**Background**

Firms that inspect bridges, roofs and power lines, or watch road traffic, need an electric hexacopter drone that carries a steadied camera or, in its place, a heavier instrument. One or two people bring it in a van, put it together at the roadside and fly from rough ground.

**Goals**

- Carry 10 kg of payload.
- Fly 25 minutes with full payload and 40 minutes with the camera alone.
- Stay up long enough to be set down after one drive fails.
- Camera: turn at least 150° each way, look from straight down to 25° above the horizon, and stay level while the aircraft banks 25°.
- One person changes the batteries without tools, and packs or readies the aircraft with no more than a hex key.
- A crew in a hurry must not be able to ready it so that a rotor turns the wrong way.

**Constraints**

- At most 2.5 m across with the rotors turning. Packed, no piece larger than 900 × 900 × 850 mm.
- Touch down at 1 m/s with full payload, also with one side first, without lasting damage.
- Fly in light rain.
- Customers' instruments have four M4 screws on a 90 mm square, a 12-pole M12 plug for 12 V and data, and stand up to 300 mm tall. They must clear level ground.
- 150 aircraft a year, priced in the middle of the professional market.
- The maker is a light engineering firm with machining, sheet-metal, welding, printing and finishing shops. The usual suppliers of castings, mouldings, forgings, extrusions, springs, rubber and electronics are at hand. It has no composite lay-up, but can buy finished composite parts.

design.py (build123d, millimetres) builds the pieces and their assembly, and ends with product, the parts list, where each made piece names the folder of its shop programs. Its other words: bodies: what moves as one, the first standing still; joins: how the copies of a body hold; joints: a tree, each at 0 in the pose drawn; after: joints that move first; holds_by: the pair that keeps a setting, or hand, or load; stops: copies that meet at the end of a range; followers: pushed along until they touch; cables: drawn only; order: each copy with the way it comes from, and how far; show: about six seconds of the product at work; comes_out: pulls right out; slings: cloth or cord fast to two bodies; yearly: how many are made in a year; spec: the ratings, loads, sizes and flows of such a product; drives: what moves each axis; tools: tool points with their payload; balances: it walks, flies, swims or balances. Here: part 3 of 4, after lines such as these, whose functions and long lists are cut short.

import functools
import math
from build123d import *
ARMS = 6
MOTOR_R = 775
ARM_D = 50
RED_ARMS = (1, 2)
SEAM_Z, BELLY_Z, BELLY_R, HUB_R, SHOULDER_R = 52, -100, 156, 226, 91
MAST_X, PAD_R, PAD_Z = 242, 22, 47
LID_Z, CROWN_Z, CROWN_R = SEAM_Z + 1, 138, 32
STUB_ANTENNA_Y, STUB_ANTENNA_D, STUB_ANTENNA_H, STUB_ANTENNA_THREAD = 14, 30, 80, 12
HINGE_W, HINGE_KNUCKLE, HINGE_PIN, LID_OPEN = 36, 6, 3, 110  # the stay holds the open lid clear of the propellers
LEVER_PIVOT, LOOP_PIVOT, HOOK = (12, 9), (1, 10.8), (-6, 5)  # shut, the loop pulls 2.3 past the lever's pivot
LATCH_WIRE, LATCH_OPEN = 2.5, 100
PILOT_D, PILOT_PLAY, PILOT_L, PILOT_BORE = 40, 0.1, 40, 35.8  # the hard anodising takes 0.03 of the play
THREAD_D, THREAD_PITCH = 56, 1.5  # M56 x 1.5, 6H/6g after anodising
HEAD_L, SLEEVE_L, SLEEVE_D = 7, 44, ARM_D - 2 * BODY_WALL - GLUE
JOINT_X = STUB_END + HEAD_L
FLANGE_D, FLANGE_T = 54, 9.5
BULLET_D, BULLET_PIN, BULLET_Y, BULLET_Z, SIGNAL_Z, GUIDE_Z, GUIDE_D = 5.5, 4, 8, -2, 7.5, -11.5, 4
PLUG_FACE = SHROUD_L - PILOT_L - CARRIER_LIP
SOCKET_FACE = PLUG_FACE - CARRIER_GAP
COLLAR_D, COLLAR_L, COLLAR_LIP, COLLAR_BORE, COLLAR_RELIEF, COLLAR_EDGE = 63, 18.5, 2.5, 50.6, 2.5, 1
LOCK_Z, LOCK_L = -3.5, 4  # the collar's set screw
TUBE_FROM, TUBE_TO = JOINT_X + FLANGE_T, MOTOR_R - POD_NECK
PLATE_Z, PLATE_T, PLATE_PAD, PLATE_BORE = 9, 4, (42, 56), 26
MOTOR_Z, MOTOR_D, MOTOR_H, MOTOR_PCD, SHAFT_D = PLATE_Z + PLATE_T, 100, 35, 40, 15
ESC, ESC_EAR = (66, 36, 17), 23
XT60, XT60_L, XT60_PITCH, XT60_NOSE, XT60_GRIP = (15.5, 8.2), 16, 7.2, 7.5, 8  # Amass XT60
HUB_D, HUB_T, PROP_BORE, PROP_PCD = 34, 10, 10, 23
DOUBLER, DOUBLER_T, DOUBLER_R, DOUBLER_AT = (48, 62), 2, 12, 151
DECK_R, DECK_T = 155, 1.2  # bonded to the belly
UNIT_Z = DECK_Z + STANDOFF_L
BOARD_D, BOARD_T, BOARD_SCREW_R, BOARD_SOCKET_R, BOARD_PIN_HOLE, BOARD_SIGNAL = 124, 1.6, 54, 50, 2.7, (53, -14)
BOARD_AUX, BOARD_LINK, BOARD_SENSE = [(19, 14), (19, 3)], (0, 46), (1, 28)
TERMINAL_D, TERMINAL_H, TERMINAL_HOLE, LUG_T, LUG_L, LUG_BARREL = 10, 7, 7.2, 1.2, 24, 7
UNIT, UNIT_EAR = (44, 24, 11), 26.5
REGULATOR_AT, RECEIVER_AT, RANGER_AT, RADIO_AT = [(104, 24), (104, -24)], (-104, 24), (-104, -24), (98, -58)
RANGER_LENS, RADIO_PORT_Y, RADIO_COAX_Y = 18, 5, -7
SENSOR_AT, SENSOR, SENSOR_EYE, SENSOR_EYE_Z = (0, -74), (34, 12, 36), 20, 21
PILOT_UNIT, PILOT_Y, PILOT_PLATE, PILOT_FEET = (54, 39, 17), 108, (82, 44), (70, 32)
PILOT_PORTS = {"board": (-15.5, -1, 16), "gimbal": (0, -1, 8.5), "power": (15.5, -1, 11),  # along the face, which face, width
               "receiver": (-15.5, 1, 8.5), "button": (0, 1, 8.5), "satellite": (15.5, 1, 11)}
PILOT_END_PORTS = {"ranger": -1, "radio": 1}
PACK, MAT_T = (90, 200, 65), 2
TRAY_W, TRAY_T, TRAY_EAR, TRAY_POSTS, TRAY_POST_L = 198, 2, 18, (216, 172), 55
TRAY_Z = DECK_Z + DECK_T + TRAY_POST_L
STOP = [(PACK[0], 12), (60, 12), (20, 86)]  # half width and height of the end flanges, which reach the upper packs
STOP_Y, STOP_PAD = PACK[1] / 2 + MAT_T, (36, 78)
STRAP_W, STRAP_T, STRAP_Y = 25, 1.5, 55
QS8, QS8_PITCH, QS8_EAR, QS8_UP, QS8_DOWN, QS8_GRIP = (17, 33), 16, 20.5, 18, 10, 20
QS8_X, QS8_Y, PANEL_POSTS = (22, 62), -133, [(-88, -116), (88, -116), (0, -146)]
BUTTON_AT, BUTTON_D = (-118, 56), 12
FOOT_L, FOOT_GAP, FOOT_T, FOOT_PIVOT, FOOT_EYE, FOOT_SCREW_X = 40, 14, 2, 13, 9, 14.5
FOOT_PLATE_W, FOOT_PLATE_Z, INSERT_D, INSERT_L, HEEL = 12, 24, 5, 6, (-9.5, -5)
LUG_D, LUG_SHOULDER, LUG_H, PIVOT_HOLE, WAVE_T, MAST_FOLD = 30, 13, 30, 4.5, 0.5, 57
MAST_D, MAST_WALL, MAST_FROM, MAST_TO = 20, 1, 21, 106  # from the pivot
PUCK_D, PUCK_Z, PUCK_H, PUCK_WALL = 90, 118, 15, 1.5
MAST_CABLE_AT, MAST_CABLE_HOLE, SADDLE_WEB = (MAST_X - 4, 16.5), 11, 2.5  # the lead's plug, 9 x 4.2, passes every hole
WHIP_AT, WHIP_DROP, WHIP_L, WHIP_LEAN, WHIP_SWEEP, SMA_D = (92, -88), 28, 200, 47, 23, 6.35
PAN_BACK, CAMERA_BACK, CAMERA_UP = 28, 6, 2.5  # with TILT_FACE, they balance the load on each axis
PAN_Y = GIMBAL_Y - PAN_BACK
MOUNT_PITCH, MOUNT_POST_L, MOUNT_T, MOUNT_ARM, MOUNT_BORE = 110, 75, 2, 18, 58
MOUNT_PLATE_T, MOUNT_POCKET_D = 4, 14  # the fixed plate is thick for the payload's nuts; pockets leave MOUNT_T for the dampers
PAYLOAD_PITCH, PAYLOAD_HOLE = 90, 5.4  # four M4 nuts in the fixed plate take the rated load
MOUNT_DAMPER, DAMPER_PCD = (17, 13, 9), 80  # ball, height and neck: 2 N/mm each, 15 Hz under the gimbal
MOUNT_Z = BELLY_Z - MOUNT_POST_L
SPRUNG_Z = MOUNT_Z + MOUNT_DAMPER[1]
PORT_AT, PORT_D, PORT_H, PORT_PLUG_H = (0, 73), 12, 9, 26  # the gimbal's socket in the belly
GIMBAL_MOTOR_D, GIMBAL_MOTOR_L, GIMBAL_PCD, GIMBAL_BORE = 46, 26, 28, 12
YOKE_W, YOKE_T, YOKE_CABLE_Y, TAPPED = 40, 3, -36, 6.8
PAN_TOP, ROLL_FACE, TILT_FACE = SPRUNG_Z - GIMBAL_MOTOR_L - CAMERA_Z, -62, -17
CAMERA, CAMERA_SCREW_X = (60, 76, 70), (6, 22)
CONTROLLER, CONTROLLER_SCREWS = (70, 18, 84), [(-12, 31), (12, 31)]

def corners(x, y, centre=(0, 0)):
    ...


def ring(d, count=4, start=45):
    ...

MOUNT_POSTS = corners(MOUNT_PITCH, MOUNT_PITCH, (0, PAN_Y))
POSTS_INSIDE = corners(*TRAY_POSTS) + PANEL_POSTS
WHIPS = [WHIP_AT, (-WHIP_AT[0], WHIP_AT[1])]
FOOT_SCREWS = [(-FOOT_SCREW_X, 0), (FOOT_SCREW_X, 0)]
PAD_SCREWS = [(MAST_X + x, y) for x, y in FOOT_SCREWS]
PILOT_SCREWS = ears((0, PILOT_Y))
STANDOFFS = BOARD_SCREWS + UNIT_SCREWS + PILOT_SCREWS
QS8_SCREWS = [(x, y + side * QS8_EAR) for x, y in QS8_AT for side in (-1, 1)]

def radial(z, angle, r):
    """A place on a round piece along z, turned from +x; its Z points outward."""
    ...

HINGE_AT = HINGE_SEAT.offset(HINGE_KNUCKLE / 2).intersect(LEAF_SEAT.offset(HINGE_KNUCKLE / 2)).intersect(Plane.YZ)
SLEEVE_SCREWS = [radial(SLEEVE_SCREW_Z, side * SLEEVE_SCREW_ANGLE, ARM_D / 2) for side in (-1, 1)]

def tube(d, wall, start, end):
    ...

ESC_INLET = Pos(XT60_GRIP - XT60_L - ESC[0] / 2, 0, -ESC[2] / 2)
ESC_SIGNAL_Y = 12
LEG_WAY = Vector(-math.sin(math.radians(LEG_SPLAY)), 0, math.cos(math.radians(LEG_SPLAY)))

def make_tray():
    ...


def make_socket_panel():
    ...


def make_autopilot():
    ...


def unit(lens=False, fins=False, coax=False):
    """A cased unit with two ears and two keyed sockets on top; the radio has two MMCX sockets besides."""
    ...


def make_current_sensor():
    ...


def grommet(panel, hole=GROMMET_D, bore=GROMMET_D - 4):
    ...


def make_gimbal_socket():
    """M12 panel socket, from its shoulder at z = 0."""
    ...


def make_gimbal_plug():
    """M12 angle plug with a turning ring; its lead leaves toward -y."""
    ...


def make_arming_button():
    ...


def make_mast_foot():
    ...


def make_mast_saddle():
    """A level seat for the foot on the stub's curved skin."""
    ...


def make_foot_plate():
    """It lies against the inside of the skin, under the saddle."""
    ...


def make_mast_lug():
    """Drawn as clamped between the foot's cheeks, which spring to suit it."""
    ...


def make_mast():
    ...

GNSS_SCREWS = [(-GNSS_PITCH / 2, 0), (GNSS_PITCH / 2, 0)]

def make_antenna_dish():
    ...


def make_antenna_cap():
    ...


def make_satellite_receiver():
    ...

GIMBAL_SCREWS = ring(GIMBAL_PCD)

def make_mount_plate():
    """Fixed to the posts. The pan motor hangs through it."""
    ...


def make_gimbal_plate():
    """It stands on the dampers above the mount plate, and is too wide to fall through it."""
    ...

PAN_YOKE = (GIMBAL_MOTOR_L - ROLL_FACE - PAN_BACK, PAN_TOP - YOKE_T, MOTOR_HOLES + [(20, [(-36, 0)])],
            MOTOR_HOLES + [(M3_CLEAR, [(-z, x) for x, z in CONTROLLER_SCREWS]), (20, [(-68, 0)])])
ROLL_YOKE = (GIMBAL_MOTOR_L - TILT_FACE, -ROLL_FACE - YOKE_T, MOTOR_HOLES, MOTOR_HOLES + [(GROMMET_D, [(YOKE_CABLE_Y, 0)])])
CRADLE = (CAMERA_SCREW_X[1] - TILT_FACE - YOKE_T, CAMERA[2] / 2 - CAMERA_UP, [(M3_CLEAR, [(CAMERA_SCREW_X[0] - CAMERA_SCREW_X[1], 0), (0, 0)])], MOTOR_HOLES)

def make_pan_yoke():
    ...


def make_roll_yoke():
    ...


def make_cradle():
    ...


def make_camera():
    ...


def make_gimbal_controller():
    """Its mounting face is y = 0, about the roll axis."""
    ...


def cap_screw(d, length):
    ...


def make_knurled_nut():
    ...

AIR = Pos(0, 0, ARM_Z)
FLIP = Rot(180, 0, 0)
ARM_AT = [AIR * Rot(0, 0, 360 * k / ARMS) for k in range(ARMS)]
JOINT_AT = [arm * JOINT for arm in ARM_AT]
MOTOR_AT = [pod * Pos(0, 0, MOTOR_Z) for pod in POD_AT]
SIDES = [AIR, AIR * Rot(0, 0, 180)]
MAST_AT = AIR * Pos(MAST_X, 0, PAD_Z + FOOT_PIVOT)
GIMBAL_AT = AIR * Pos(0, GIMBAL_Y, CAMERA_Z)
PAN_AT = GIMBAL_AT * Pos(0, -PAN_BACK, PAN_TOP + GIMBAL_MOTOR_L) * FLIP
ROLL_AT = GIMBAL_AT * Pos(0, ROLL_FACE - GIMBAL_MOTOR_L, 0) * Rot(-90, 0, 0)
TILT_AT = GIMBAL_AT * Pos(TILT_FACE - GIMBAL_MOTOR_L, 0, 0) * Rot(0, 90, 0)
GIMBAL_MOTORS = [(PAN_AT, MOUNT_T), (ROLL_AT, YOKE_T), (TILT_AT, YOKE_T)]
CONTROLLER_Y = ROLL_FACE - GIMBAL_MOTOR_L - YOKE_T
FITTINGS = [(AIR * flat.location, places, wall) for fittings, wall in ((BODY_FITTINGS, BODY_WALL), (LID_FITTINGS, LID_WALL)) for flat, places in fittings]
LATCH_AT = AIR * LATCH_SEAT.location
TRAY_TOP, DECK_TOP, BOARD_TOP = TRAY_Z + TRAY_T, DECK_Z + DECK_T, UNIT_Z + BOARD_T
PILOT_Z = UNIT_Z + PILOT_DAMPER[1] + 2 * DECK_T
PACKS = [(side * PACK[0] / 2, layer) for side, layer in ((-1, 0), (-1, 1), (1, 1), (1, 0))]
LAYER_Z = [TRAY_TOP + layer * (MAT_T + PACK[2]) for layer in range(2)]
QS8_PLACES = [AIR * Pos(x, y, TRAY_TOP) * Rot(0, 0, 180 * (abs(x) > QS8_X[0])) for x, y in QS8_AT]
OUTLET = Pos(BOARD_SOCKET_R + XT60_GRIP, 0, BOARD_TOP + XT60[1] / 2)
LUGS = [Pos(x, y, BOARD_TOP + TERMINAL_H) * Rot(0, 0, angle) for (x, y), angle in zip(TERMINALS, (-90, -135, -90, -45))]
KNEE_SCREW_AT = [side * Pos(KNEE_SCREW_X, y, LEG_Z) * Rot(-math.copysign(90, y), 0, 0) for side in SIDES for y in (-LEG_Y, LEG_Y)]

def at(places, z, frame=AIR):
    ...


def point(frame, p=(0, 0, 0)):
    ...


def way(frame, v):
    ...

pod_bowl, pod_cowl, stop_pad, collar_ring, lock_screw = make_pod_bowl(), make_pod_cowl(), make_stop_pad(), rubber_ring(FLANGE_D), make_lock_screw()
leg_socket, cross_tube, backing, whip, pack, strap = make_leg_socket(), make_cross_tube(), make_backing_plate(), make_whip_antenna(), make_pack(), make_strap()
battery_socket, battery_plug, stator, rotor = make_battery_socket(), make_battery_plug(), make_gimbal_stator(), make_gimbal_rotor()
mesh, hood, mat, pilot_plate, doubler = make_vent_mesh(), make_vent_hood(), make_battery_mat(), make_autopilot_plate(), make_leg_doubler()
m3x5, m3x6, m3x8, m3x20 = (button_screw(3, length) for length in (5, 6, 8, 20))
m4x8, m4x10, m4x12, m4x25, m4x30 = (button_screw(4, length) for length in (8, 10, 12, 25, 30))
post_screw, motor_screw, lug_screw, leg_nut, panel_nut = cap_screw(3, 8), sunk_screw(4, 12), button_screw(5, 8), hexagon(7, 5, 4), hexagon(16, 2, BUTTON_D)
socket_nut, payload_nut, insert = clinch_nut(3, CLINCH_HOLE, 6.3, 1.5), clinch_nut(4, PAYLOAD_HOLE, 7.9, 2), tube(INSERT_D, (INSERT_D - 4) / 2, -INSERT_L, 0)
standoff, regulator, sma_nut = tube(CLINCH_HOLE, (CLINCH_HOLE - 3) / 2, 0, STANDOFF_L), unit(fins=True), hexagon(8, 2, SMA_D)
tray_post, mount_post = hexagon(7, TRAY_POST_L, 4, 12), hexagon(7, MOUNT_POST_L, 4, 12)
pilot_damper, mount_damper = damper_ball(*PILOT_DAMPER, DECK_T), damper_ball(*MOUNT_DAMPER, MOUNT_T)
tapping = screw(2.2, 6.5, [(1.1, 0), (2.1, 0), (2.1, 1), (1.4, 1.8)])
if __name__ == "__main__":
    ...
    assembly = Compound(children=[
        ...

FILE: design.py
        AIR * Pos(*RADIO_AT, UNIT_Z) * unit(fins=True, coax=True),  # Data radio-1
        AIR * Pos(*RANGER_AT, UNIT_Z) * unit(lens=True),  # Range sensor-1
        AIR * Pos(*SENSOR_AT, UNIT_Z) * make_current_sensor(),  # Current sensor-1
        *[p * pilot_damper for p in at(corners(*PILOT_FEET, (0, PILOT_Y)), UNIT_Z + DECK_T)],  # Autopilot damper
        *[AIR * Pos(0, PILOT_Y, z) * pilot_plate for z in (UNIT_Z, PILOT_Z - DECK_T)],  # Autopilot plate
        *[p * m3x6 for p in at(PILOT_SCREWS, UNIT_Z + DECK_T)],  # Autopilot screw
        AIR * Pos(0, PILOT_Y, PILOT_Z) * make_autopilot(),  # Autopilot-1
        *[p * Rot(0, 0, angle) * whip for p, angle in zip(at(WHIPS, BELLY_Z), (-WHIP_SWEEP, 180 + WHIP_SWEEP))],  # Whip antenna
        *[p * sma_nut for p in at(WHIPS, DECK_TOP)],  # Whip nut
        *[p * tray_post for p in at(POSTS_INSIDE, DECK_TOP)],  # Tray post
        *[p * FLIP * m4x12 for p in at(corners(*TRAY_POSTS), BELLY_Z) + at(PANEL_POSTS[:2], BELLY_Z - DOUBLER_T) + at(PANEL_POSTS[2:], BELLY_Z)],  # Belly screw
        AIR * Pos(0, 0, TRAY_Z) * make_tray(),  # Tray-1
        AIR * Pos(0, 0, TRAY_Z) * make_socket_panel(),  # Socket panel-1
        *[p * m4x8 for p in at(POSTS_INSIDE, TRAY_TOP)],  # Tray screw
        *[p * battery_socket for p in QS8_PLACES],  # Battery socket
        *[p * FLIP * socket_nut for p in at(QS8_SCREWS, TRAY_Z)],  # Socket nut
        *[p * m3x8 for p in at(QS8_SCREWS, TRAY_TOP + 3)],  # Socket screw
        *[p * Pos(0, 0, QS8_UP) * battery_plug for p in QS8_PLACES],  # Battery plug
        AIR * Pos(*BUTTON_AT, BELLY_Z) * FLIP * make_arming_button(),  # Arming button-1
        *[p * panel_nut for p in at([BUTTON_AT, PORT_AT], DECK_TOP)],  # Button nut
        AIR * Pos(*PORT_AT, BELLY_Z) * make_gimbal_socket(),  # Gimbal socket-1
        AIR * Pos(*PORT_AT, BELLY_Z - PORT_H) * make_gimbal_plug(),  # Gimbal plug-1
        *[AIR * Pos(0, 0, z) * mat for z in LAYER_Z],  # Battery mat
        *[side * Pos(0, PACK[1] / 2, TRAY_Z + STOP[-1][1] - STOP_PAD[1] / 2 - 2) * Rot(-90, 0, 0) * stop_pad for side in SIDES],  # Stop pad
        *[AIR * Pos(x, 0, LAYER_Z[layer] + MAT_T) * pack for x, layer in PACKS],  # Pack
        *[p * strap for p in at([(0, -STRAP_Y), (0, STRAP_Y)], TRAY_TOP)],  # Strap
        MAST_AT * make_mast_foot(),  # Mast foot-1
        *[p * m4x25 for p in at(FOOT_SCREWS, FOOT_T - FOOT_PIVOT, MAST_AT)],  # Foot screw
        AIR * make_mast_saddle(),  # Mast saddle-1
        AIR * make_foot_plate(),  # Foot plate-1
        *[p * FLIP * insert for p in at(PAD_SCREWS, FOOT_PLATE_Z)],  # Foot insert
        AIR * Pos(*MAST_CABLE_AT, PAD_Z) * FLIP * grommet(SADDLE_WEB, MAST_CABLE_HOLE, 3.2),  # Mast grommet-1
        MAST_AT * make_mast_lug(),  # Mast lug-1
        MAST_AT * Rot(-90, 0, 0) * Pos(0, 0, FOOT_GAP / 2 + FOOT_T) * tube(9, 2.35, 0, WAVE_T),  # Mast washer-1
        MAST_AT * Rot(-90, 0, 0) * Pos(0, 0, FOOT_GAP / 2 + FOOT_T + WAVE_T) * cap_screw(4, 25),  # Mast bolt-1
        MAST_AT * Rot(90, 0, 0) * Pos(0, 0, FOOT_GAP / 2 + FOOT_T) * make_knurled_nut(),  # Mast nut-1
        MAST_AT * make_mast(),  # Mast-1
        MAST_AT * make_antenna_dish(),  # Antenna dish-1
        MAST_AT * Pos(0, 0, PUCK_Z - 2) * make_satellite_receiver(),  # Satellite receiver-1
        *[p * tapping for p in at(GNSS_SCREWS, PUCK_Z - 0.4, MAST_AT)],  # Receiver screw
        MAST_AT * make_antenna_cap(),  # Antenna cap-1
        *[p * mount_post for p in at(MOUNT_POSTS, MOUNT_Z)],  # Mount post
        AIR * Pos(0, PAN_Y, MOUNT_Z - MOUNT_PLATE_T) * make_mount_plate(),  # Mount plate-1
        *[p * FLIP * m4x10 for p in at(MOUNT_POSTS, MOUNT_Z - MOUNT_PLATE_T)],  # Mount screw
        *[p * payload_nut for p in at(corners(PAYLOAD_PITCH, PAYLOAD_PITCH, (0, PAN_Y)), MOUNT_Z)],  # Payload nut
        *[p * mount_damper for p in at(ring(DAMPER_PCD, 4, 0), MOUNT_Z, AIR * Pos(0, PAN_Y))],  # Mount damper
        AIR * Pos(0, PAN_Y, SPRUNG_Z) * make_gimbal_plate(),  # Gimbal plate-1
        *[place * stator for place, _ in GIMBAL_MOTORS],  # Gimbal stator
        *[place * rotor for place, _ in GIMBAL_MOTORS],  # Gimbal rotor
        *[p * FLIP * m3x8 for place, t in GIMBAL_MOTORS for p in at(GIMBAL_SCREWS, -t, place)],  # Stator screw
        *[p * m3x8 for place, _ in GIMBAL_MOTORS for p in at(GIMBAL_SCREWS, GIMBAL_MOTOR_L + YOKE_T, place)],  # Rotor screw
        GIMBAL_AT * Plane((0, -PAN_BACK - PAN_YOKE[0], PAN_YOKE[1]), x_dir=(0, 1, 0), z_dir=(0, 0, -1)).location * make_pan_yoke(),  # Pan yoke-1
        GIMBAL_AT * Plane((-ROLL_YOKE[0], -ROLL_YOKE[1], 0), x_dir=(1, 0, 0), z_dir=(0, 1, 0)).location * make_roll_yoke(),  # Roll yoke-1
        TILT_AT * Pos(0, YOKE_CABLE_Y, -YOKE_T) * grommet(YOKE_T),  # Yoke grommet-1
        GIMBAL_AT * Pos(TILT_FACE + YOKE_T, 0, -CRADLE[1]) * make_cradle(),  # Cradle-1
        GIMBAL_AT * Pos(0, CONTROLLER_Y, 0) * make_gimbal_controller(),  # Gimbal controller-1
        *[GIMBAL_AT * Pos(x, CONTROLLER_Y + YOKE_T, z) * Rot(-90, 0, 0) * m3x8 for x, z in CONTROLLER_SCREWS],  # Case screw
        GIMBAL_AT * make_camera(),  # Camera-1
        *[GIMBAL_AT * Pos(x, 0, -CRADLE[1] - YOKE_T) * FLIP * m3x8 for x in CAMERA_SCREW_X],  # Camera screw
    ])


# ---------------------------------------------------------------- the product

UP, DOWN, RIGHT, LEFT, FORE, AFT = (0, 0, 1), (0, 0, -1), (1, 0, 0), (-1, 0, 0), (0, 1, 0), (0, -1, 0)
BLUE, BLADE_BLUE, BLACK, GREY = "#17388f paint", "#2f3f7a paint", "#141416 anodised", "#2c2c32 anodised"
ALU, HARD_ALU, SHEET = "aluminium 6061-T6", "aluminium 7075-T6", "aluminium 5052-H32"
RED_WIRE, BLACK_WIRE, GREY_WIRE = "red rubber", "black rubber", "grey rubber"
MOTOR = "brushless outrunner motor 9210, 36N42P, 100 rpm/V, 44 V 1800 W"
GIMBAL_MOTOR = "brushless gimbal motor 4108 with magnetic encoder and slip ring, 12 V 15 W"
HINGE, LATCH = "stainless butt hinge 36 mm", "stainless toggle latch 30 mm"


def copies(name, count, group=0):
    """The names of one group of copies."""
    return [f"{name}-{group * count + k + 1}" for k in range(count)]


def made(folder, material, finish, **more):
    return {"folder": folder, "material": material, "finish": finish, **more}


def bought(name, finish, material, grams, *threads, **more):
    return {"bought": name, "finish": finish, "material": material, "grams": grams, **({"threads": list(threads)} if threads else {}), **more}


def thread(d, start, end, male=False, pitch=None):
    return {"male": male, "d": d, "pitch": pitch or {3: 0.5, 4: 0.7, 5: 0.8, 12: 1.75}[d], "from": list(start), "to": list(end)}


def tapped(d, places, z0, z1):
    return [thread(d, (x, y, z0), (x, y, z1)) for x, y in places]


def tapped_at(d, places, depth):
    return [thread(d, point(place), point(place, (0, 0, -depth))) for place in places]


def put(names, source=None, travel=60, frame=Pos(), **more):
    step = {"put": [names] if isinstance(names, str) else names, **more}
    return step | {"from": way(frame, source), "travel": travel} if source else step


def group(name, *steps):
    return {"group": name, "steps": list(steps)}


def cable(d, finish, frame, body, *stops):
    """stops: (point, direction), or (point, direction, body) where the cable has passed on to another body."""
    return {"d": d, "finish": finish, "through": [[s[2] if len(s) > 2 else body, point(frame, s[0]), way(frame, s[1])] for s in stops]}


def collar_of(k):
    return f"Red collar-{RED_ARMS.index(k) + 1}" if k in RED_ARMS else f"Black collar-{k + 1 - sum(r < k for r in RED_ARMS)}"


def propeller_of(k):
    return f"Propeller {'CCW' if k % 2 else 'CW'}-{k // 2 + 1}"


def arm_joins(k):
    n = k + 1
    pairs = [(f"Socket-{n}", "Body-1"), (f"Socket-{n}", "Body top-1"), (f"Signal socket-{n}", f"Socket carrier-{n}"),
             (f"Plug carrier-{n}", f"Spigot-{n}"), (f"Signal plug-{n}", f"Plug carrier-{n}"), (f"Spigot-{n}", f"Arm tube-{n}"),
             (f"Pod cowl-{n}", f"Pod bowl-{n}"), (f"Pod bowl-{n}", f"Arm tube-{n}"), (f"Pod cowl-{n}", f"Arm tube-{n}"),
             *[(c, f"Socket carrier-{n}") for c in copies("Bullet socket", 2, k)], *[(c, f"Plug carrier-{n}") for c in copies("Bullet plug", 2, k)]]
    return [[a, b, "glue"] for a, b in pairs] + [[f"Dowel-{n}", f"Socket-{n}", "press"]]


def socket_steps(k):
    n, arm = k + 1, ARM_AT[k]
    return [group(f"socket {n}", put(f"Socket-{n}"), put(f"Dowel-{n}", RIGHT, 10, arm)),
            put(f"@socket {n}", RIGHT, 55, arm),
            group(f"contacts {n}", put(f"Socket carrier-{n}"), put(copies("Bullet socket", 2, k) + [f"Signal socket-{n}"], LEFT, 30, arm)),
            put(f"@contacts {n}", RIGHT, 60, arm),
            *[put(name, UP, 15, JOINT_AT[k] * place) for name, place in zip(copies("Stub screw", 2, k), SLEEVE_SCREWS)]]


def arm_steps(k):
    n, arm = k + 1, ARM_AT[k]
    motor = [f"Motor {part}-{n}" for part in ("base", "core", "winding", "shaft", "bell", "magnets")] + copies("Motor bearing", 2, k)
    return [group(f"plug {n}", put(f"Plug carrier-{n}"), put(copies("Bullet plug", 2, k) + [f"Signal plug-{n}"], RIGHT, 25, arm)),
            group(f"drive {n}", put(f"Motor plate-{n}"), put(motor, UP, 20), put(copies("Motor screw", 4, k), DOWN, 20),
                  put(f"Speed controller-{n}", DOWN, 20), put(copies("Controller screw", 2, k), DOWN, 25), put(f"Controller plug-{n}", LEFT, 15, arm)),
            group(f"pod {n}", put(f"Pod bowl-{n}"), put(f"Pod cowl-{n}", UP, 15)),
            group(f"nut {n}", put(collar_of(k)), put(f"Collar ring-{n}", LEFT, 15, arm)),
            group(f"arm {n}", put(f"Spigot-{n}"), put(f"O-ring-{n}", LEFT, 12, arm), put(f"@plug {n}", LEFT, 25, arm), put(f"Arm tube-{n}", RIGHT, 40, arm),
                  put(f"@nut {n}", RIGHT, 335, arm), put(f"@pod {n}", RIGHT, 45, arm), put([f"Spigot rivet-{n}", f"Pod rivet-{n}"], DOWN, 10),
                  put(f"@drive {n}", UP, 60), put(copies("Pod screw", 4, k), DOWN, 70)),
            put(f"@arm {n}", RIGHT, 70, arm),  # the collar is screwed home as the arm goes in
            put(f"Collar screw-{n}", DOWN, 10)]


def propeller_steps(k):
    return [put(propeller_of(k), UP, 40), put(f"Clamp plate-{k + 1}", UP, 15), put(copies("Propeller screw", 4, k), UP, 30)]


def leg_steps(k):
    side = SIDES[k]
    return [group(f"leg {k + 1}", put(f"Skid-{k + 1}"), *[put(f"Tee-{2 * k + j + 1}", end, 240, side) for j, end in enumerate((AFT, FORE))],
                  *[put(f"Skid cap-{2 * k + j + 1}", end, 25, side) for j, end in enumerate((AFT, FORE))], put(copies("Strut", 2, k), LEG_WAY, 45, side),
                  put(copies("Knee", 2, k), LEG_WAY, 50, side)),
            put(f"@leg {k + 1}", RIGHT, 70, side),
            *[put(f"Leg {name}-{n + 1}", source, 35, KNEE_SCREW_AT[n]) for n in (2 * k, 2 * k + 1) for name, source in (("screw", UP), ("nut", DOWN))]]


def beam_steps(k):
    return [group(f"beam {k + 1}", put(f"Cross tube-{k + 1}"), put(f"Leg socket-{2 * k + 1}", LEFT, 140), put(f"Leg socket-{2 * k + 2}", RIGHT, 140)),
            put(f"@beam {k + 1}", DOWN, 30)]


def gimbal_steps(k, yoke):
    place = GIMBAL_MOTORS[k][0]
    return [put([f"Gimbal stator-{k + 1}", f"Gimbal rotor-{k + 1}"], UP, 30, place), put(copies("Stator screw", 4, k), DOWN, 15, place),
            put(yoke, UP, 30, place), put(copies("Rotor screw", 4, k), UP, 15, place)]

def twist(phase):
    """Two loose turns in the arm tube: the slack that lets the drive be lifted out of its pod."""
    r, pitch, stops = 15, 100, []
    for quarter in range(9):
        c, s = math.cos(math.radians(phase + 90 * quarter)), math.sin(math.radians(phase + 90 * quarter))
        stops.append(((TUBE_FROM + 50 + pitch * quarter / 4, r * c, r * s), (pitch / math.tau, -r * s, r * c)))
    return stops


def arm_cables(k):
    """Board to coupling, coupling to speed controller, controller to motor."""
    arm, outlet, run, up, out = ARM_AT[k], MOTOR_R + ESC[0] / 2, OUTLET.position.Z, 1 - 2 * (k % 2), []
    plug, inlet = OUTLET.position.X + XT60_L, ESC_INLET.position + (MOTOR_R - XT60_GRIP, 0, PLATE_Z)
    leads = [(4.5, RED_WIRE, 1, up * BULLET_Z, 14), (4.5, BLACK_WIRE, -1, up * BULLET_Z, 14), (2.5, GREY_WIRE, 0, up * SIGNAL_Z, 10)]
    for d, finish, side, z, tail in leads:
        y, pin = side * BULLET_Y, side * XT60_PITCH / 2
        start = [((plug, pin, run), RIGHT)] if side else [((*BOARD_SIGNAL, BOARD_TOP), UP), ((BOARD_SIGNAL[0] + 12, BOARD_SIGNAL[1] + 3, run + 11), (1, 0.3, 0)), ((100, 0, run + 8), RIGHT)]
        end = (inlet.X, pin, inlet.Z) if side else (MOTOR_R - ESC[0] / 2 - 4, ESC_SIGNAL_Y, inlet.Z)
        out.append(cable(d, finish, arm, "frame", *start, ((140, y, run + 3), RIGHT), ((210, y, z - 30), (1, 0, 0.7)), ((290, y, z), RIGHT), ((JOINT_X + SOCKET_FACE - tail, y, z), RIGHT)))
        out.append(cable(d, finish, arm, "frame", ((JOINT_X + PLUG_FACE + 10, y, z), RIGHT), ((TUBE_FROM + 5, y, z), RIGHT), *twist(90 - 90 * side if side else 90 * up),
                         ((TUBE_TO - 5, pin if side else end[1], inlet.Z), RIGHT), (end, RIGHT)))
    for y in (-5, 0, 5):
        out.append(cable(3.5, BLACK_WIRE, arm, "frame", ((outlet, y, -6), RIGHT), ((outlet + 11, y, 4.75), UP), ((outlet, y, MOTOR_Z + 2.5), LEFT), ((MOTOR_R + 30, y, MOTOR_Z + 2.5), LEFT)))
    return out


def battery_cables(side):
    """Two packs in series: their leads to the plugs, the link between the sockets, and the pair to the board's terminals."""
    d, bend, cup, top, rear, out = 6.5, 20, TRAY_TOP - QS8_DOWN, TRAY_TOP + QS8_UP + QS8_GRIP, -PACK[1] / 2, []
    (inner, outer), front, back = (side * x for x in QS8_X), QS8_Y + QS8_PITCH / 2, QS8_Y - QS8_PITCH / 2
    for x, z, finishes in ((outer, LAYER_Z[0] + 62, (BLACK_WIRE, RED_WIRE)), (inner, LAYER_Z[1] + 40, (RED_WIRE, BLACK_WIRE))):
        out.append(cable(d, finishes[0], AIR, "frame", ((x, rear, z), AFT), ((x, front, z - 24), DOWN), ((x, front, min(top, z - 25)), DOWN)))
        out.append(cable(d, finishes[1], AIR, "frame", ((x + side * 8, rear, z), AFT), ((x + side * 5, rear - 18, z), (-0.25 * side, -1, 0)), ((x, back, z - 24), DOWN), ((x, back, min(top, z - 25)), DOWN)))
    out.append(cable(d, RED_WIRE, AIR, "frame", ((outer, back, cup), DOWN), (((inner + outer) / 2, back, cup - bend), (-side, 0, 0)), ((inner, back, cup), UP)))
    plus, minus = (place * Pos(LUG_L, 0, LUG_BARREL / 2) for place in LUGS[side + 1:side + 3])
    out.append(cable(d, RED_WIRE, AIR, "frame", ((inner, front, cup), DOWN), ((inner - side * 9, front + bend, cup - bend), (-0.45 * side, 1, 0)),
                     ((side * 4.5, SENSOR_AT[1], UNIT_Z + SENSOR_EYE_Z), FORE), (plus.position, way(plus, LEFT))))
    out.append(cable(d, BLACK_WIRE, AIR, "frame", ((outer, front, cup), DOWN), ((outer, front + bend, cup - bend), FORE), ((outer, -72, cup - bend - 2), FORE), (minus.position, way(minus, LEFT))))
    return out


def unit_socket(place, end, across=0):
    return (place[0] + end * (UNIT[0] / 2 - 5), place[1] + across, UNIT_Z + UNIT[2] + 2)


def pilot_socket(name):
    if name in PILOT_END_PORTS:
        return (PILOT_END_PORTS[name] * (PILOT_UNIT[0] / 2 + 1), PILOT_Y, PILOT_Z + 10)
    x, face, _ = PILOT_PORTS[name]
    return (x, PILOT_Y + face * (PILOT_UNIT[1] / 2 + 1), PILOT_Z + 10)


def hop(d, finish, start, end, height):
    """A lead that rises from one socket and drops into another."""
    a, b = Vector(start), Vector(end)
    flat = Vector(b.X - a.X, b.Y - a.Y, 0)
    bend = flat.normalized() * min(12, flat.length / 2.2)
    return cable(d, finish, AIR, "frame", (a, UP), (Vector(a.X, a.Y, height) + bend, flat), (Vector(b.X, b.Y, height) - bend, flat), (b, DOWN))


LOOM_Z, PORT_TOP, PORT_LEAD_Z = TRAY_Z - 15, BELLY_Z + 13, BELLY_Z - PORT_H - PORT_PLUG_H + PORT_D / 2
GIMBAL_CABLES = [
    cable(3, RED_WIRE, AIR, "frame", (unit_socket(REGULATOR_AT[1], 1), UP), ((112, -12, LOOM_Z - 4), (-1, 1, 0)), ((44, 52, LOOM_Z - 4), (-1, 0.4, 0)),
          ((3, PORT_AT[1], PORT_TOP + 10), DOWN), ((3, PORT_AT[1], PORT_TOP), DOWN)),
    cable(2, GREY_WIRE, AIR, "frame", (pilot_socket("gimbal"), AFT), ((-1.5, PORT_AT[1] + 3, PORT_TOP + 6), DOWN), ((-1.5, PORT_AT[1] + 3, PORT_TOP), DOWN)),
    cable(3, "blue rubber", AIR, "frame", (unit_socket(RADIO_AT, 1, RADIO_PORT_Y), UP), ((106, -42, LOOM_Z + 4), (-1, 1, 0)), ((36, 48, LOOM_Z + 4), (-1, 0.5, 0)),
          ((-1.5, PORT_AT[1] - 3, PORT_TOP + 14), DOWN), ((-1.5, PORT_AT[1] - 3, PORT_TOP), DOWN)),
    cable(5, BLACK_WIRE, AIR, "frame", ((0, PORT_AT[1] - 20, PORT_LEAD_Z), AFT), ((0, PAN_Y + 20, PORT_LEAD_Z), AFT), ((0, PAN_Y, PORT_LEAD_Z - 20), DOWN), ((0, PAN_Y, SPRUNG_Z), DOWN)),
    cable(3.5, BLACK_WIRE, GIMBAL_AT, "pan", ((0, -PAN_BACK, PAN_TOP), DOWN), ((0, -PAN_BACK - 20, PAN_TOP - 22), (0, -1, -0.5)), ((0, CONTROLLER_Y + 5, 68), AFT),
          ((0, CONTROLLER_Y - 10, 54), DOWN), ((0, CONTROLLER_Y - 10, CONTROLLER[2] / 2), DOWN)),
    cable(3, BLACK_WIRE, GIMBAL_AT, "pan", ((0, CONTROLLER_Y - 3, 0), FORE), ((0, CONTROLLER_Y + YOKE_T + 1, 0), FORE)),
    cable(1.6, BLACK_WIRE, GIMBAL_AT, "roll", ((0, ROLL_FACE - 1, 0), FORE), ((-7, ROLL_FACE + 5.5, 0), LEFT), ((TILT_FACE - 5, ROLL_FACE + 8, 0), (-1, 0.3, 0)),
          ((TILT_FACE - 27, YOKE_CABLE_Y, 0), LEFT), ((TILT_FACE - 41, -25, 0), FORE), ((TILT_FACE - 41, -9, 0), FORE), ((TILT_FACE - 32, 0, 0), RIGHT), ((TILT_FACE - GIMBAL_MOTOR_L, 0, 0), RIGHT)),
    cable(3, BLACK_WIRE, GIMBAL_AT, "tilt", ((TILT_FACE - 1, 0, 0), RIGHT), ((TILT_FACE + YOKE_T + 3, 0, 0), RIGHT)),
]
AVIONICS_CABLES = [
    *[hop(3, RED_WIRE, (*aux, BOARD_TOP), unit_socket(place, -1), LOOM_Z + 8) for aux, place in zip(BOARD_AUX, REGULATOR_AT)],
    cable(4, GREY_WIRE, AIR, "frame", (pilot_socket("board"), AFT), ((-7, BOARD_LINK[1] + 16, PILOT_Z + 10), (0.3, -1, 0)), ((*BOARD_LINK, BOARD_TOP), DOWN)),
    cable(2.5, RED_WIRE, AIR, "frame", (unit_socket(REGULATOR_AT[0], 1), UP), ((110, 32, LOOM_Z), (-1, 0.5, 0)), ((34, 70, LOOM_Z), LEFT), (pilot_socket("power"), FORE)),
    cable(2, GREY_WIRE, AIR, "frame", (unit_socket(RECEIVER_AT, 1), UP), ((-78, 38, LOOM_Z), FORE), ((-78, 75, LOOM_Z), FORE), ((-50, 126, LOOM_Z), (0.3, 1, 0)),
          ((-28, 144, PILOT_Z + 12), RIGHT), (pilot_socket("receiver"), AFT)),
    cable(2, GREY_WIRE, AIR, "frame", (unit_socket(RANGER_AT, 1), UP), ((-74, -10, LOOM_Z), FORE), ((-72, 75, LOOM_Z), FORE), (pilot_socket("ranger"), RIGHT)),
    cable(2.5, GREY_WIRE, AIR, "frame", (unit_socket(RADIO_AT, -1, RADIO_PORT_Y), UP), ((72, -36, LOOM_Z), FORE), ((72, 75, LOOM_Z), FORE), (pilot_socket("radio"), LEFT)),
    *[cable(1.5, finish, AIR, "frame", ((BUTTON_AT[0] + x, BUTTON_AT[1], BELLY_Z + 17), UP), ((x - 98, 70, LOOM_Z - 6), (1, 0.8, 0)), ((-52, 136 - x, PILOT_Z + 8), (1, 0.7, 0)),
            ((-16, 147 - x, PILOT_Z + 9), RIGHT), (Vector(pilot_socket("button")) - (x, 0, 0), AFT))
      for finish, x in ((RED_WIRE, -2), (BLACK_WIRE, 2))],
    hop(2, GREY_WIRE, (*SENSOR_AT, UNIT_Z + SENSOR[2]), (*BOARD_SENSE, BOARD_TOP), TRAY_Z - 5),
    *[hop(2, BLACK_WIRE, unit_socket(RADIO_AT, end, RADIO_COAX_Y), (*whip_at, BELLY_Z + 13), height) for end, whip_at, height in zip((1, -1), WHIPS, (LOOM_Z - 6, TRAY_Z - 8))],
    cable(2, BLACK_WIRE, AIR, "frame", (unit_socket(RECEIVER_AT, -1), UP), ((-136, 70, -35), (0, 1, 0.3)),  # a loop lies in the nose, for the lid's whole swing
          ((-60, 160, -20), (1, 0.4, 0)), ((45, 170, -15), (1, 0, 0.1)), ((72, 160, 15), UP), ((40, 158, 42), (-1, 0, 0.4)),
          ((0, 150, 85), (-0.3, -0.6, 1), "lid"), ((0, 90, 115), AFT, "lid"), ((0, 30, 110), AFT, "lid"), ((0, STUB_ANTENNA_Y, CROWN_Z - 12), UP, "lid")),
    cable(3, BLACK_WIRE, AIR, "frame", (pilot_socket("satellite"), FORE), ((34, 146, PILOT_Z + 6), RIGHT), ((140, 92, -45), (1, -1, 0.3)), ((205, 22, -5), (1, -0.4, 0.6)),
          ((*MAST_CABLE_AT, PAD_Z - 12), UP), ((*MAST_CABLE_AT, PAD_Z), UP), ((MAST_X - 6.5, 17, PAD_Z + 16), UP),
          ((MAST_X - 4.2, 11.5, PAD_Z + FOOT_PIVOT + MAST_FROM - 6), (0.24, -0.66, 0.7), "mast"), ((MAST_X, 0, PAD_Z + FOOT_PIVOT + MAST_FROM + 16), UP, "mast"),
          ((MAST_X, 0, PAD_Z + FOOT_PIVOT + PUCK_Z - 5), UP, "mast")),
]

product = {
    "name": "Hexacopter, 1,550 mm, with camera gimbal",
    "yearly": 150,
    "pieces": {
        "Body": made("body", SHEET, BLUE),
        "Body top": made("body_top", SHEET, BLUE),
        "Lid": made("lid", "PC", BLUE),
        "Vent mesh": made("vent_mesh", "fabric", "black fabric"),
        "Vent hood": made("vent_hood", "PA12", BLUE),
        "Gasket": bought("soft self-adhesive foam sealing strip 8 x 4", "black rubber", "foam", 6),
        "Lid cord": bought("braided polyester cord 3 mm", "black fabric", "fabric", 2),
        "Backing plate": made("backing_plate", SHEET, "aluminium"),
        "Fitting screw": {"bought": "ISO7380 M3x6", "finish": "stainless steel"},
        "Lid screw": {"bought": "ISO7380 M3x6", "finish": "stainless steel"},
        "Hinge body leaf": bought(HINGE, "stainless steel", "stainless steel 304", 12),
        "Hinge lid leaf": bought(HINGE, "stainless steel", "stainless steel 304", 13),
        "Latch base": bought(LATCH, "chrome", "stainless steel 304", 7),
        "Latch lever": bought(LATCH, "chrome", "stainless steel 304", 14),
        "Latch loop": bought(LATCH, "chrome", "stainless steel 304", 7),
        "Keeper": bought("stainless keeper for a toggle latch", "chrome", "stainless steel 304", 5),
        "Stub antenna": bought("stub antenna 868 MHz, sealed M12 bulkhead", "black plastic", "ABS", 40, thread(12, (0, 0, 0), (0, 0, -12), True)),
        "Ground plane": made("ground_plane", SHEET, "aluminium"),
        "Antenna nut": {"bought": "ISO4035 M12"},
        "Socket": made("socket", ALU, GREY, threads=[thread(THREAD_D, (0, 0, 0), (0, 0, -HEAD_L), True, THREAD_PITCH), *tapped_at(3, SLEEVE_SCREWS, (ARM_D - PILOT_D) / 2)]),
        "Dowel": {"bought": "ISO2338 3x12"},
        "Stub screw": {"bought": "ISO7380 M3x8", "finish": "stainless steel"},
        "Socket carrier": made("socket_carrier", "PBT-GF30", "black plastic"),
        "Bullet socket": bought("gold bullet connector 4 mm, 60 A, socket", "gold", "brass C360", 1.8),
        "Signal socket": bought("socket strip 2 x 3, 2.54 mm", "black plastic", "PBT-GF30", 0.6),
        "Spigot": made("spigot", HARD_ALU, GREY),
        "O-ring": {"bought": "ORING 37x1.5", "material": "rubber NBR"},
        "Plug carrier": made("plug_carrier", "PBT-GF30", "black plastic"),
        "Bullet plug": bought("gold bullet connector 4 mm, 60 A, plug", "gold", "brass C360", 2),
        "Signal plug": bought("pin header 2 x 3, 2.54 mm", "black plastic", "PBT-GF30", 0.6),
        **{name: made("collar", ALU, finish, threads=[thread(THREAD_D, (0, 0, FLANGE_T + COLLAR_LIP - COLLAR_L), (0, 0, FLANGE_T - COLLAR_RELIEF), False, THREAD_PITCH),
                                                      *tapped_at(3, [radial(LOCK_Z, 0, COLLAR_D / 2)], (COLLAR_D - THREAD_D) / 2)])
           for name, finish in (("Red collar", "#c8244c anodised"), ("Black collar", "#1a1c26 anodised"))},
        "Collar ring": {"bought": "ORING 54x1.5", "material": "rubber NBR"},
        "Collar screw": bought("brass-tipped set screw M3 x 4", "stainless steel", "stainless steel 304", 0.2, thread(3, (0, 0, 0), (0, 0, -LOCK_L), True)),
        "Arm tube": made("arm_tube", ALU, BLUE),
        "Spigot rivet": {"bought": "RIVET 3x2.4", "material": SHEET},
        "Pod rivet": {"bought": "RIVET 3x3", "material": SHEET},
        "Pod bowl": made("pod_bowl", "PA6-GF30", BLUE),
        "Pod cowl": made("pod_cowl", "PA6-GF30", BLUE),
        "Motor plate": made("motor_plate", ALU, "aluminium"),
        "Pod screw": {"bought": "ISO4762 M3x8"},
        "Motor screw": {"bought": "ISO10642 M4x12"},
        "Speed controller": bought("sensorless brushless speed controller 12S 60 A, potted", "#202022 paint", ALU, 73),
        "Controller plug": bought("XT60 plug, 60 A, female", "yellow plastic", "PA6", 3.3),
        "Controller screw": {"bought": "ISO7380 M3x5"},
        "Motor base": bought(MOTOR, BLACK, ALU, 38, *tapped(4, ring(MOTOR_PCD), 0, 9)),
        "Motor core": bought(MOTOR, "#3a3c3e paint", "electrical steel M270-35A", 80),
        "Motor winding": bought(MOTOR, "copper", "copper", 62),
        "Motor bearing": bought(MOTOR, "steel", "bearing steel 100Cr6", 7),
        "Motor shaft": bought(MOTOR, "stainless steel", "stainless steel 420", 18),
        "Motor bell": bought(MOTOR, BLACK, ALU, 26, *tapped(3, ring(PROP_PCD), MOTOR_H, MOTOR_H - 9)),
        "Motor magnets": bought(MOTOR, "blackened steel", "mild steel S235", 54),
        "Propeller CW": bought("balanced carbon fibre propeller 28 x 9, clockwise", BLADE_BLUE, "carbon fibre", 95),
        "Propeller CCW": bought("balanced carbon fibre propeller 28 x 9, anticlockwise", BLADE_BLUE, "carbon fibre", 95),
        "Clamp plate": made("clamp_plate", ALU, "#222c55 anodised"),
        "Propeller screw": {"bought": "ISO7380 M3x20", "finish": "blackened steel"},
        "Cross tube": made("cross_tube", HARD_ALU, BLACK),
        "Leg doubler": made("leg_doubler", SHEET, BLUE),
        "Leg socket": made("leg_socket", ALU, BLACK),
        "Deck screw": {"bought": "ISO7380 M4x12"},
        "Leg screw": {"bought": "ISO7380 M4x30"},
        "Leg nut": {"bought": "ISO10511 M4"},
        "Knee": made("knee", ALU, BLACK),
        "Strut": made("strut", HARD_ALU, BLACK),
        "Tee": made("tee", "PA12", "black plastic"),
        "Skid": made("skid", ALU, BLACK),
        "Skid cap": bought("rubber end cap for 16 mm tube", "black rubber", "rubber EPDM", 2.6),
        "Deck": made("deck", SHEET, BLACK),
        "Standoff": {"bought": "STANDOFF M3x8"},
        "Power board": made("power_board", "FR4", "green"),
        "Board terminal": bought("solder-in power terminal M5, 150 A", "tin", "brass C360", 3.7, thread(5, (0, 0, TERMINAL_H), (0, 0, -BOARD_T))),
        "Ring lug": bought("crimped ring lug 8 AWG, M5", "tin", "copper", 3),
        "Lug screw": {"bought": "ISO7380 M5x8"},
        "Arm socket": bought("XT60PW board socket, 60 A", "yellow plastic", "PA6", 3.5),
        "Arm plug": bought("XT60 plug, 60 A, male", "yellow plastic", "PA6", 3.3),
        "Unit screw": {"bought": "ISO7380 M3x6"},
        "Regulator 5 V": bought("step-down regulator 60 V to 5 V 5 A", "#b02020 paint", ALU, 24),
        "Regulator 12 V": bought("step-down regulator 60 V to 12 V 5 A", "#b02020 paint", ALU, 24),
        "Control receiver": bought("radio control receiver 868 MHz, 5 V 0.5 W", "black plastic", "ABS", 16),
        "Data radio": bought("video and telemetry radio 2.4 GHz, 5 V 3 W", "aluminium", ALU, 30),
        "Range sensor": bought("lidar range sensor 40 m, 5 V 0.5 W", "black plastic", "ABS", 22),
        "Current sensor": bought("Hall ring current sensor 300 A, 5 V", "#2050b0 plastic", "PBT-GF30", 20),
        "Autopilot damper": bought("hollow silicone damper ball 11 x 10, soft", "blue rubber", "silicone", 0.5),
        "Autopilot plate": made("autopilot_plate", SHEET, BLACK),
        "Autopilot screw": {"bought": "ISO7380 M3x6"},
        "Autopilot": bought("flight controller with gyroscopes, accelerometers and barometer, 5 V 3 W", "#d9701e paint", ALU, 45),
        "Whip antenna": bought("knuckle whip antenna 2.4 GHz on SMA bulkhead", "#3c3c42 plastic", "TPE", 22, thread(SMA_D, (0, 0, 0), (0, 0, 13), True, 0.706)),
        "Whip nut": bought("SMA nut 1/4-36", "gold", "brass C360", 0.4, thread(SMA_D, (0, 0, 0), (0, 0, 2), False, 0.706)),
        "Tray post": bought("aluminium hexagon spacer M4 x 55", "aluminium", ALU, 5.5, thread(4, (0, 0, 0), (0, 0, 12)), thread(4, (0, 0, TRAY_POST_L), (0, 0, TRAY_POST_L - 12))),
        "Belly screw": {"bought": "ISO7380 M4x12"},
        "Tray": made("tray", SHEET, BLACK),
        "Socket panel": made("socket_panel", SHEET, BLACK),
        "Tray screw": {"bought": "ISO7380 M4x8"},
        "Battery socket": bought("QS8 panel connector, 150 A", "black plastic", "PA6", 22),
        "Socket nut": {"bought": "CLINCH M3"},
        "Socket screw": {"bought": "ISO7380 M3x8"},
        "Battery plug": bought("QS8-S anti-spark plug, 150 A", "black plastic", "PA6", 26),
        "Arming button": bought("push button switch 12 mm, 5 V 1 A", "red plastic", "PA6", 3, thread(BUTTON_D, (0, 0, 0), (0, 0, -13), True, 0.75)),
        "Button nut": bought("panel nut M12 x 0.75", "chrome", "brass C360", 0.9, thread(BUTTON_D, (0, 0, 0), (0, 0, 2), False, 0.75)),
        "Gimbal socket": bought("M12 panel socket, 12 poles, keyed", "chrome", "brass C360", 9,
                                thread(PORT_D, (0, 0, 0), (0, 0, 13), True, 0.75), thread(PORT_D, (0, 0, -PORT_H), (0, 0, -1), False, 1)),
        "Gimbal plug": bought("shielded M12 angle plug, 12 poles, keyed", "chrome", "zinc", 20, thread(PORT_D, (0, 0, 0), (0, 0, PORT_H - 2), True, 1)),
        "Stop pad": made("stop_pad", "foam", "black rubber"),
        "Battery mat": made("battery_mat", "foam", "black rubber"),
        "Pack": bought("lithium polymer battery pack 6S 22.2 V 22 Ah 25C with protection and thermistor", "#55585e plastic", "PVC", 2480),
        "Strap": bought("hook-and-loop battery strap 25 mm", "red fabric", "fabric", 15, flexible=True),
        "Mast foot": made("mast_foot", SHEET, "aluminium"),
        "Foot screw": {"bought": "ISO7380 M4x25", "finish": "stainless steel"},
        "Mast saddle": made("mast_saddle", "PA12", BLUE),
        "Foot plate": made("foot_plate", "PA12", "black plastic"),
        "Foot insert": {"bought": "INSERT M4x6"},
        "Mast grommet": bought("split rubber grommet for an 11 mm hole in 2.5 mm", "black rubber", "rubber EPDM", 0.6),
        "Mast washer": {"bought": "DIN137 M4", "finish": "stainless steel"},
        "Mast lug": made("mast_lug", "PA12", "black plastic"),
        "Mast bolt": {"bought": "ISO4762 M4x25", "finish": "stainless steel"},
        "Mast nut": {"bought": "DIN466 M4", "finish": "stainless steel"},
        "Mast": made("mast", ALU, GREY),
        "Antenna dish": made("antenna_dish", "PA12", BLUE),
        "Satellite receiver": bought("GNSS receiver with patch antenna and compass, 5 V 0.5 W", "green plastic", "FR4", 32),
        "Receiver screw": {"bought": "TAPPING 2.2x6.5"},
        "Antenna cap": made("antenna_cap", "PA12", BLUE),
        "Mount post": bought("aluminium hexagon spacer M4 x 75", BLACK, ALU, 7.8, thread(4, (0, 0, 0), (0, 0, 12)), thread(4, (0, 0, MOUNT_POST_L), (0, 0, MOUNT_POST_L - 12))),
        "Mount plate": made("mount_plate", SHEET, BLACK),
        "Mount screw": {"bought": "ISO7380 M4x10"},
        "Payload nut": {"bought": "CLINCH M4"},
        "Mount damper": bought("hollow silicone damper ball 17 x 13", "black rubber", "silicone", 1.5),
        "Gimbal plate": made("gimbal_plate", SHEET, BLACK),
        "Gimbal stator": bought(GIMBAL_MOTOR, GREY, ALU, 70, *tapped(3, GIMBAL_SCREWS, 0, TAPPED)),
        "Gimbal rotor": bought(GIMBAL_MOTOR, GREY, ALU, 45, *tapped(3, GIMBAL_SCREWS, GIMBAL_MOTOR_L, GIMBAL_MOTOR_L - TAPPED)),
        "Stator screw": {"bought": "ISO7380 M3x8"},
        "Rotor screw": {"bought": "ISO7380 M3x8"},
        "Pan yoke": made("pan_yoke", SHEET, "aluminium"),
        "Roll yoke": made("roll_yoke", SHEET, GREY),
        "Yoke grommet": bought("rubber grommet for a 12 mm hole in 3 mm", "black rubber", "rubber EPDM", 0.4),
        "Cradle": made("cradle", SHEET, "aluminium"),
        "Gimbal controller": bought("three-axis gimbal controller in its case, 12 V", "aluminium", ALU, 60,
                                    *[thread(3, (x, 0, z), (x, -TAPPED, z)) for x, z in CONTROLLER_SCREWS]),
        "Case screw": {"bought": "ISO7380 M3x8"},
        "Camera": bought("zoom block camera with inertial sensor, 12 V 5 W", "#4a4a52 paint", ALU, 300, *tapped(3, [(x, 0) for x in CAMERA_SCREW_X], -CRADLE[1], TAPPED - CRADLE[1])),
        "Camera screw": {"bought": "ISO7380 M3x8"},
    },
    "bodies": {
        "frame": ["Body-1"],
        **{f"rotor {k + 1}": [*[f"{name}-{k + 1}" for name in ("Motor shaft", "Motor bell", "Motor magnets", "Clamp plate")], propeller_of(k), *copies("Propeller screw", 4, k)] for k in range(ARMS)},
        **{f"collar {k + 1}": [collar_of(k), f"Collar ring-{k + 1}", f"Collar screw-{k + 1}"] for k in range(ARMS)},
        "lid": ["Lid-1", "Hinge lid leaf-1", "Keeper-1", "Stub antenna-1", "Ground plane-1", "Antenna nut-1", *copies("Vent mesh", 2), *copies("Vent hood", 2), *copies("Backing plate", 2, 1), *copies("Lid screw", 4)],
        "latch lever": ["Latch lever-1"],
        "latch loop": ["Latch loop-1"],
        "mast": ["Mast lug-1", "Mast-1", "Antenna dish-1", "Antenna cap-1", "Satellite receiver-1", *copies("Receiver screw", 2)],
        "pan": ["Gimbal rotor-1", "Pan yoke-1", "Gimbal stator-2", "Gimbal controller-1", *copies("Rotor screw", 4), *copies("Stator screw", 4, 1), *copies("Case screw", 2)],
        "roll": ["Gimbal rotor-2", "Roll yoke-1", "Yoke grommet-1", "Gimbal stator-3", *copies("Rotor screw", 4, 1), *copies("Stator screw", 4, 2)],
        "tilt": ["Gimbal rotor-3", "Cradle-1", "Camera-1", *copies("Rotor screw", 4, 2), *copies("Camera screw", 2)],
    },
    "joins": [
        # Every machine screw is set with thread-locker (a grade that PC bears), which also seals those in lid and body; it has no join here
        # The halves are welded round six plug gauges, which size and aim the stubs. Metal is abraded and degreased for its epoxy.
        ["Body-1", "Body top-1", "weld"], *[[name, "Body-1", "glue"] for name in ("Deck-1", *copies("Leg doubler", 4))],
        # Screws, dowel and rivets clock the bonded parts of an arm; the plug carrier cures mated to a spare socket.
        *[join for k in range(ARMS) for join in arm_joins(k)],
        *[[name, "Body top-1", "glue"] for name in ("Gasket-1", "Mast saddle-1", "Foot plate-1", *copies("Backing plate", 2))],
        *[[name, "Lid-1", "glue"] for name in ("Ground plane-1", *copies("Vent mesh", 2), *copies("Vent hood", 2))],
        ["Lid cord-1", "Body top-1", "tie"], ["Lid cord-1", "Ground plane-1", "tie"],
        *[[foam, "Tray-1", "glue"] for foam in ("Battery mat-1", *copies("Stop pad", 2))],
        # Standoffs and nuts are clinched into the sheet, and inserts melted in; their shanks are drawn plain
        *[[name, "Deck-1", "press"] for name in copies("Standoff", len(STANDOFFS))],
        *[[name, "Socket panel-1", "press"] for name in copies("Socket nut", 8)],
        *[[name, "Mount plate-1", "press"] for name in copies("Payload nut", 4)],
        *[[name, "Foot plate-1", "press"] for name in copies("Foot insert", 2)],
        *[join for k in range(4) for join in ([f"Knee-{k + 1}", f"Strut-{k + 1}", "glue"], [f"Strut-{k + 1}", f"Tee-{k + 1}", "glue"], [f"Tee-{k + 1}", f"Skid-{k // 2 + 1}", "glue"],
                                              [f"Skid cap-{k + 1}", f"Skid-{k // 2 + 1}", "press"], [f"Leg socket-{k + 1}", f"Cross tube-{k // 2 + 1}", "glue"])],
        *[[name, "Power board-1", "solder"] for name in copies("Board terminal", 4) + copies("Arm socket", ARMS)],
        # Plugs are held by their sprung contacts, and pulled by hand; they are drawn with a tight nose
        *[[f"Battery plug-{k + 1}", f"Battery socket-{k + 1}", "press"] for k in range(4)],
        *[[f"{plug}-{k + 1}", f"{inlet}-{k + 1}", "press"] for plug, inlet in (("Arm plug", "Arm socket"), ("Controller plug", "Speed controller")) for k in range(ARMS)],
        *[[band, held, "tie"] for band in copies("Strap", 2) for held in ("Tray-1", "Pack-2", "Pack-3")],  # drawn tight and shut by hook and loop
        ["Autopilot-1", "Autopilot plate-2", "glue"],  # double-sided tape
        ["Mast-1", "Mast lug-1", "glue"], ["Antenna dish-1", "Mast-1", "glue"], ["Antenna cap-1", "Antenna dish-1", "glue"],
    ],
    "joints": [
        *[{"name": f"rotor {k + 1}", "type": "hinge", "on": "frame", "moves": f"rotor {k + 1}", "at": point(MOTOR_AT[k]), "axis": UP} for k in range(ARMS)],
        {"name": "pan", "type": "hinge", "on": "frame", "moves": "pan", "at": point(PAN_AT), "axis": UP, "range": [-170, 170]},
        {"name": "roll", "type": "hinge", "on": "pan", "moves": "roll", "at": point(ROLL_AT), "axis": FORE, "range": [-30, 30]},
        {"name": "tilt", "type": "hinge", "on": "roll", "moves": "tilt", "at": point(TILT_AT), "axis": RIGHT, "range": [-115, 50]},
        *[{"name": f"collar {k + 1}", "type": "screw", "on": "frame", "moves": f"collar {k + 1}", "at": point(JOINT_AT[k]), "axis": way(ARM_AT[k], RIGHT),
           "pitch": THREAD_PITCH, "range": [0, 1800], "comes_out": True, "holds_by": [f"Collar screw-{k + 1}", f"Socket-{k + 1}"]} for k in range(ARMS)],
        {"name": "mast", "type": "hinge", "on": "frame", "moves": "mast", "at": point(MAST_AT), "axis": FORE, "range": [0, MAST_FOLD], "holds_by": ["Mast lug-1", "Mast foot-1"]},
        # The shut lever lies past centre, where the gasket's push keeps it; a hand only opens it
        {"name": "latch lever", "type": "hinge", "on": "frame", "moves": "latch lever", "at": point(LATCH_AT, (0, *LEVER_PIVOT)), "axis": LEFT, "range": [0, LATCH_OPEN], "holds_by": "hand"},
        {"name": "latch loop", "type": "hinge", "on": "latch lever", "moves": "latch loop", "at": point(LATCH_AT, (0, *LOOP_PIVOT)), "axis": RIGHT, "range": [0, 150]},
        {"name": "lid", "type": "hinge", "on": "frame", "moves": "lid", "at": point(AIR, HINGE_AT), "axis": LEFT, "range": [0, LID_OPEN], "holds_by": "hand",
         "after": {"mast": MAST_FOLD, "latch lever": LATCH_OPEN}},
    ],
    "stops": [{"joint": "mast", "at": MAST_FOLD, "between": ["Mast lug-1", "Mast foot-1"]}],
    "slings": [["Lid cord-1", "frame", "lid"]],
    "followers": [{"joint": "latch loop", "between": ["Latch loop-1", "Keeper-1", "Lid-1", "Gasket-1", "Body top-1"], "toward": -1}],
    "drives": [
        *[{"joint": f"rotor {k + 1}", "by": [f"Motor core-{k + 1}", f"Motor magnets-{k + 1}"], "rated": 2, "peak": 3.8, "speed": 22500, "brake": False} for k in range(ARMS)],
        *[{"joint": name, "by": [f"Gimbal stator-{k + 1}", f"Gimbal rotor-{k + 1}"], "rated": 0.15, "peak": 0.25, "speed": 90, "brake": False} for k, name in enumerate(("pan", "roll", "tilt"))],
    ],
    "tools": [{"on": "Mount plate-1", "at": point(AIR, (0, PAN_Y, MOUNT_Z - MOUNT_PLATE_T)), "payload_kg": 10}],  # on the four payload nuts; the gimbal, if it stays on, counts toward it
    "balances": True,
    # 44.4 V (50.4 V full), 70 A hovering at 28 kg, 275 A for seconds: four packs, two in series twice, each with its own protection,
    #   by 150 A QS8 plugs (the isolator) and two 8 AWG pairs (138 A each), through the current sensor, to ring lugs on the power board.
    #   Board to each arm: a 60 A fuse, an XT60 plug, a 12 AWG pair (45 A for seconds) and a signal lead, through the coupling's contacts
    #   and a second XT60 plug to the 60 A controller; three 14 AWG phase leads to its motor.
    # 5 V 5 A: regulator, from a fused outlet of the board, to the autopilot, which feeds satellite receiver, control receiver, data radio and range sensor by their leads.
    # 12 V 5 A: regulator, from the second fused outlet, through the belly's M12 socket and the pan slip ring to the gimbal controller, which drives the three motors,
    #   reads their encoders and feeds the camera. The same socket and slip rings carry the autopilot's control lead, and the camera's Ethernet video to the data radio.
    # The autopilot's lead to the board carries the six throttle signals, and brings back pack voltage and current.
    # Stop: the arming button and the remote motor cut end all six throttle signals, and the controllers shut down. The drives have no brakes.
    "cables": [*[c for k in range(ARMS) for c in arm_cables(k)], *battery_cables(-1), *battery_cables(1), *AVIONICS_CABLES, *GIMBAL_CABLES],
    "order": [
        group("hull", put("Body-1"), put("Body top-1", UP, 30)),
        put("@hull"),
        *[step for k in range(ARMS) for step in socket_steps(k)],
        *[put(f"Backing plate-{k + 1}", path=[list(Vector(way(FITTINGS[k][0], DOWN)) * 70), [0, 0, 120]]) for k in range(2)],
        put("Gasket-1", UP, 30),
        group("deck", put("Deck-1"), put(copies("Standoff", len(STANDOFFS)), DOWN, 15)),
        put("@deck", UP, 180), put(copies("Leg doubler", 4), DOWN, 20),
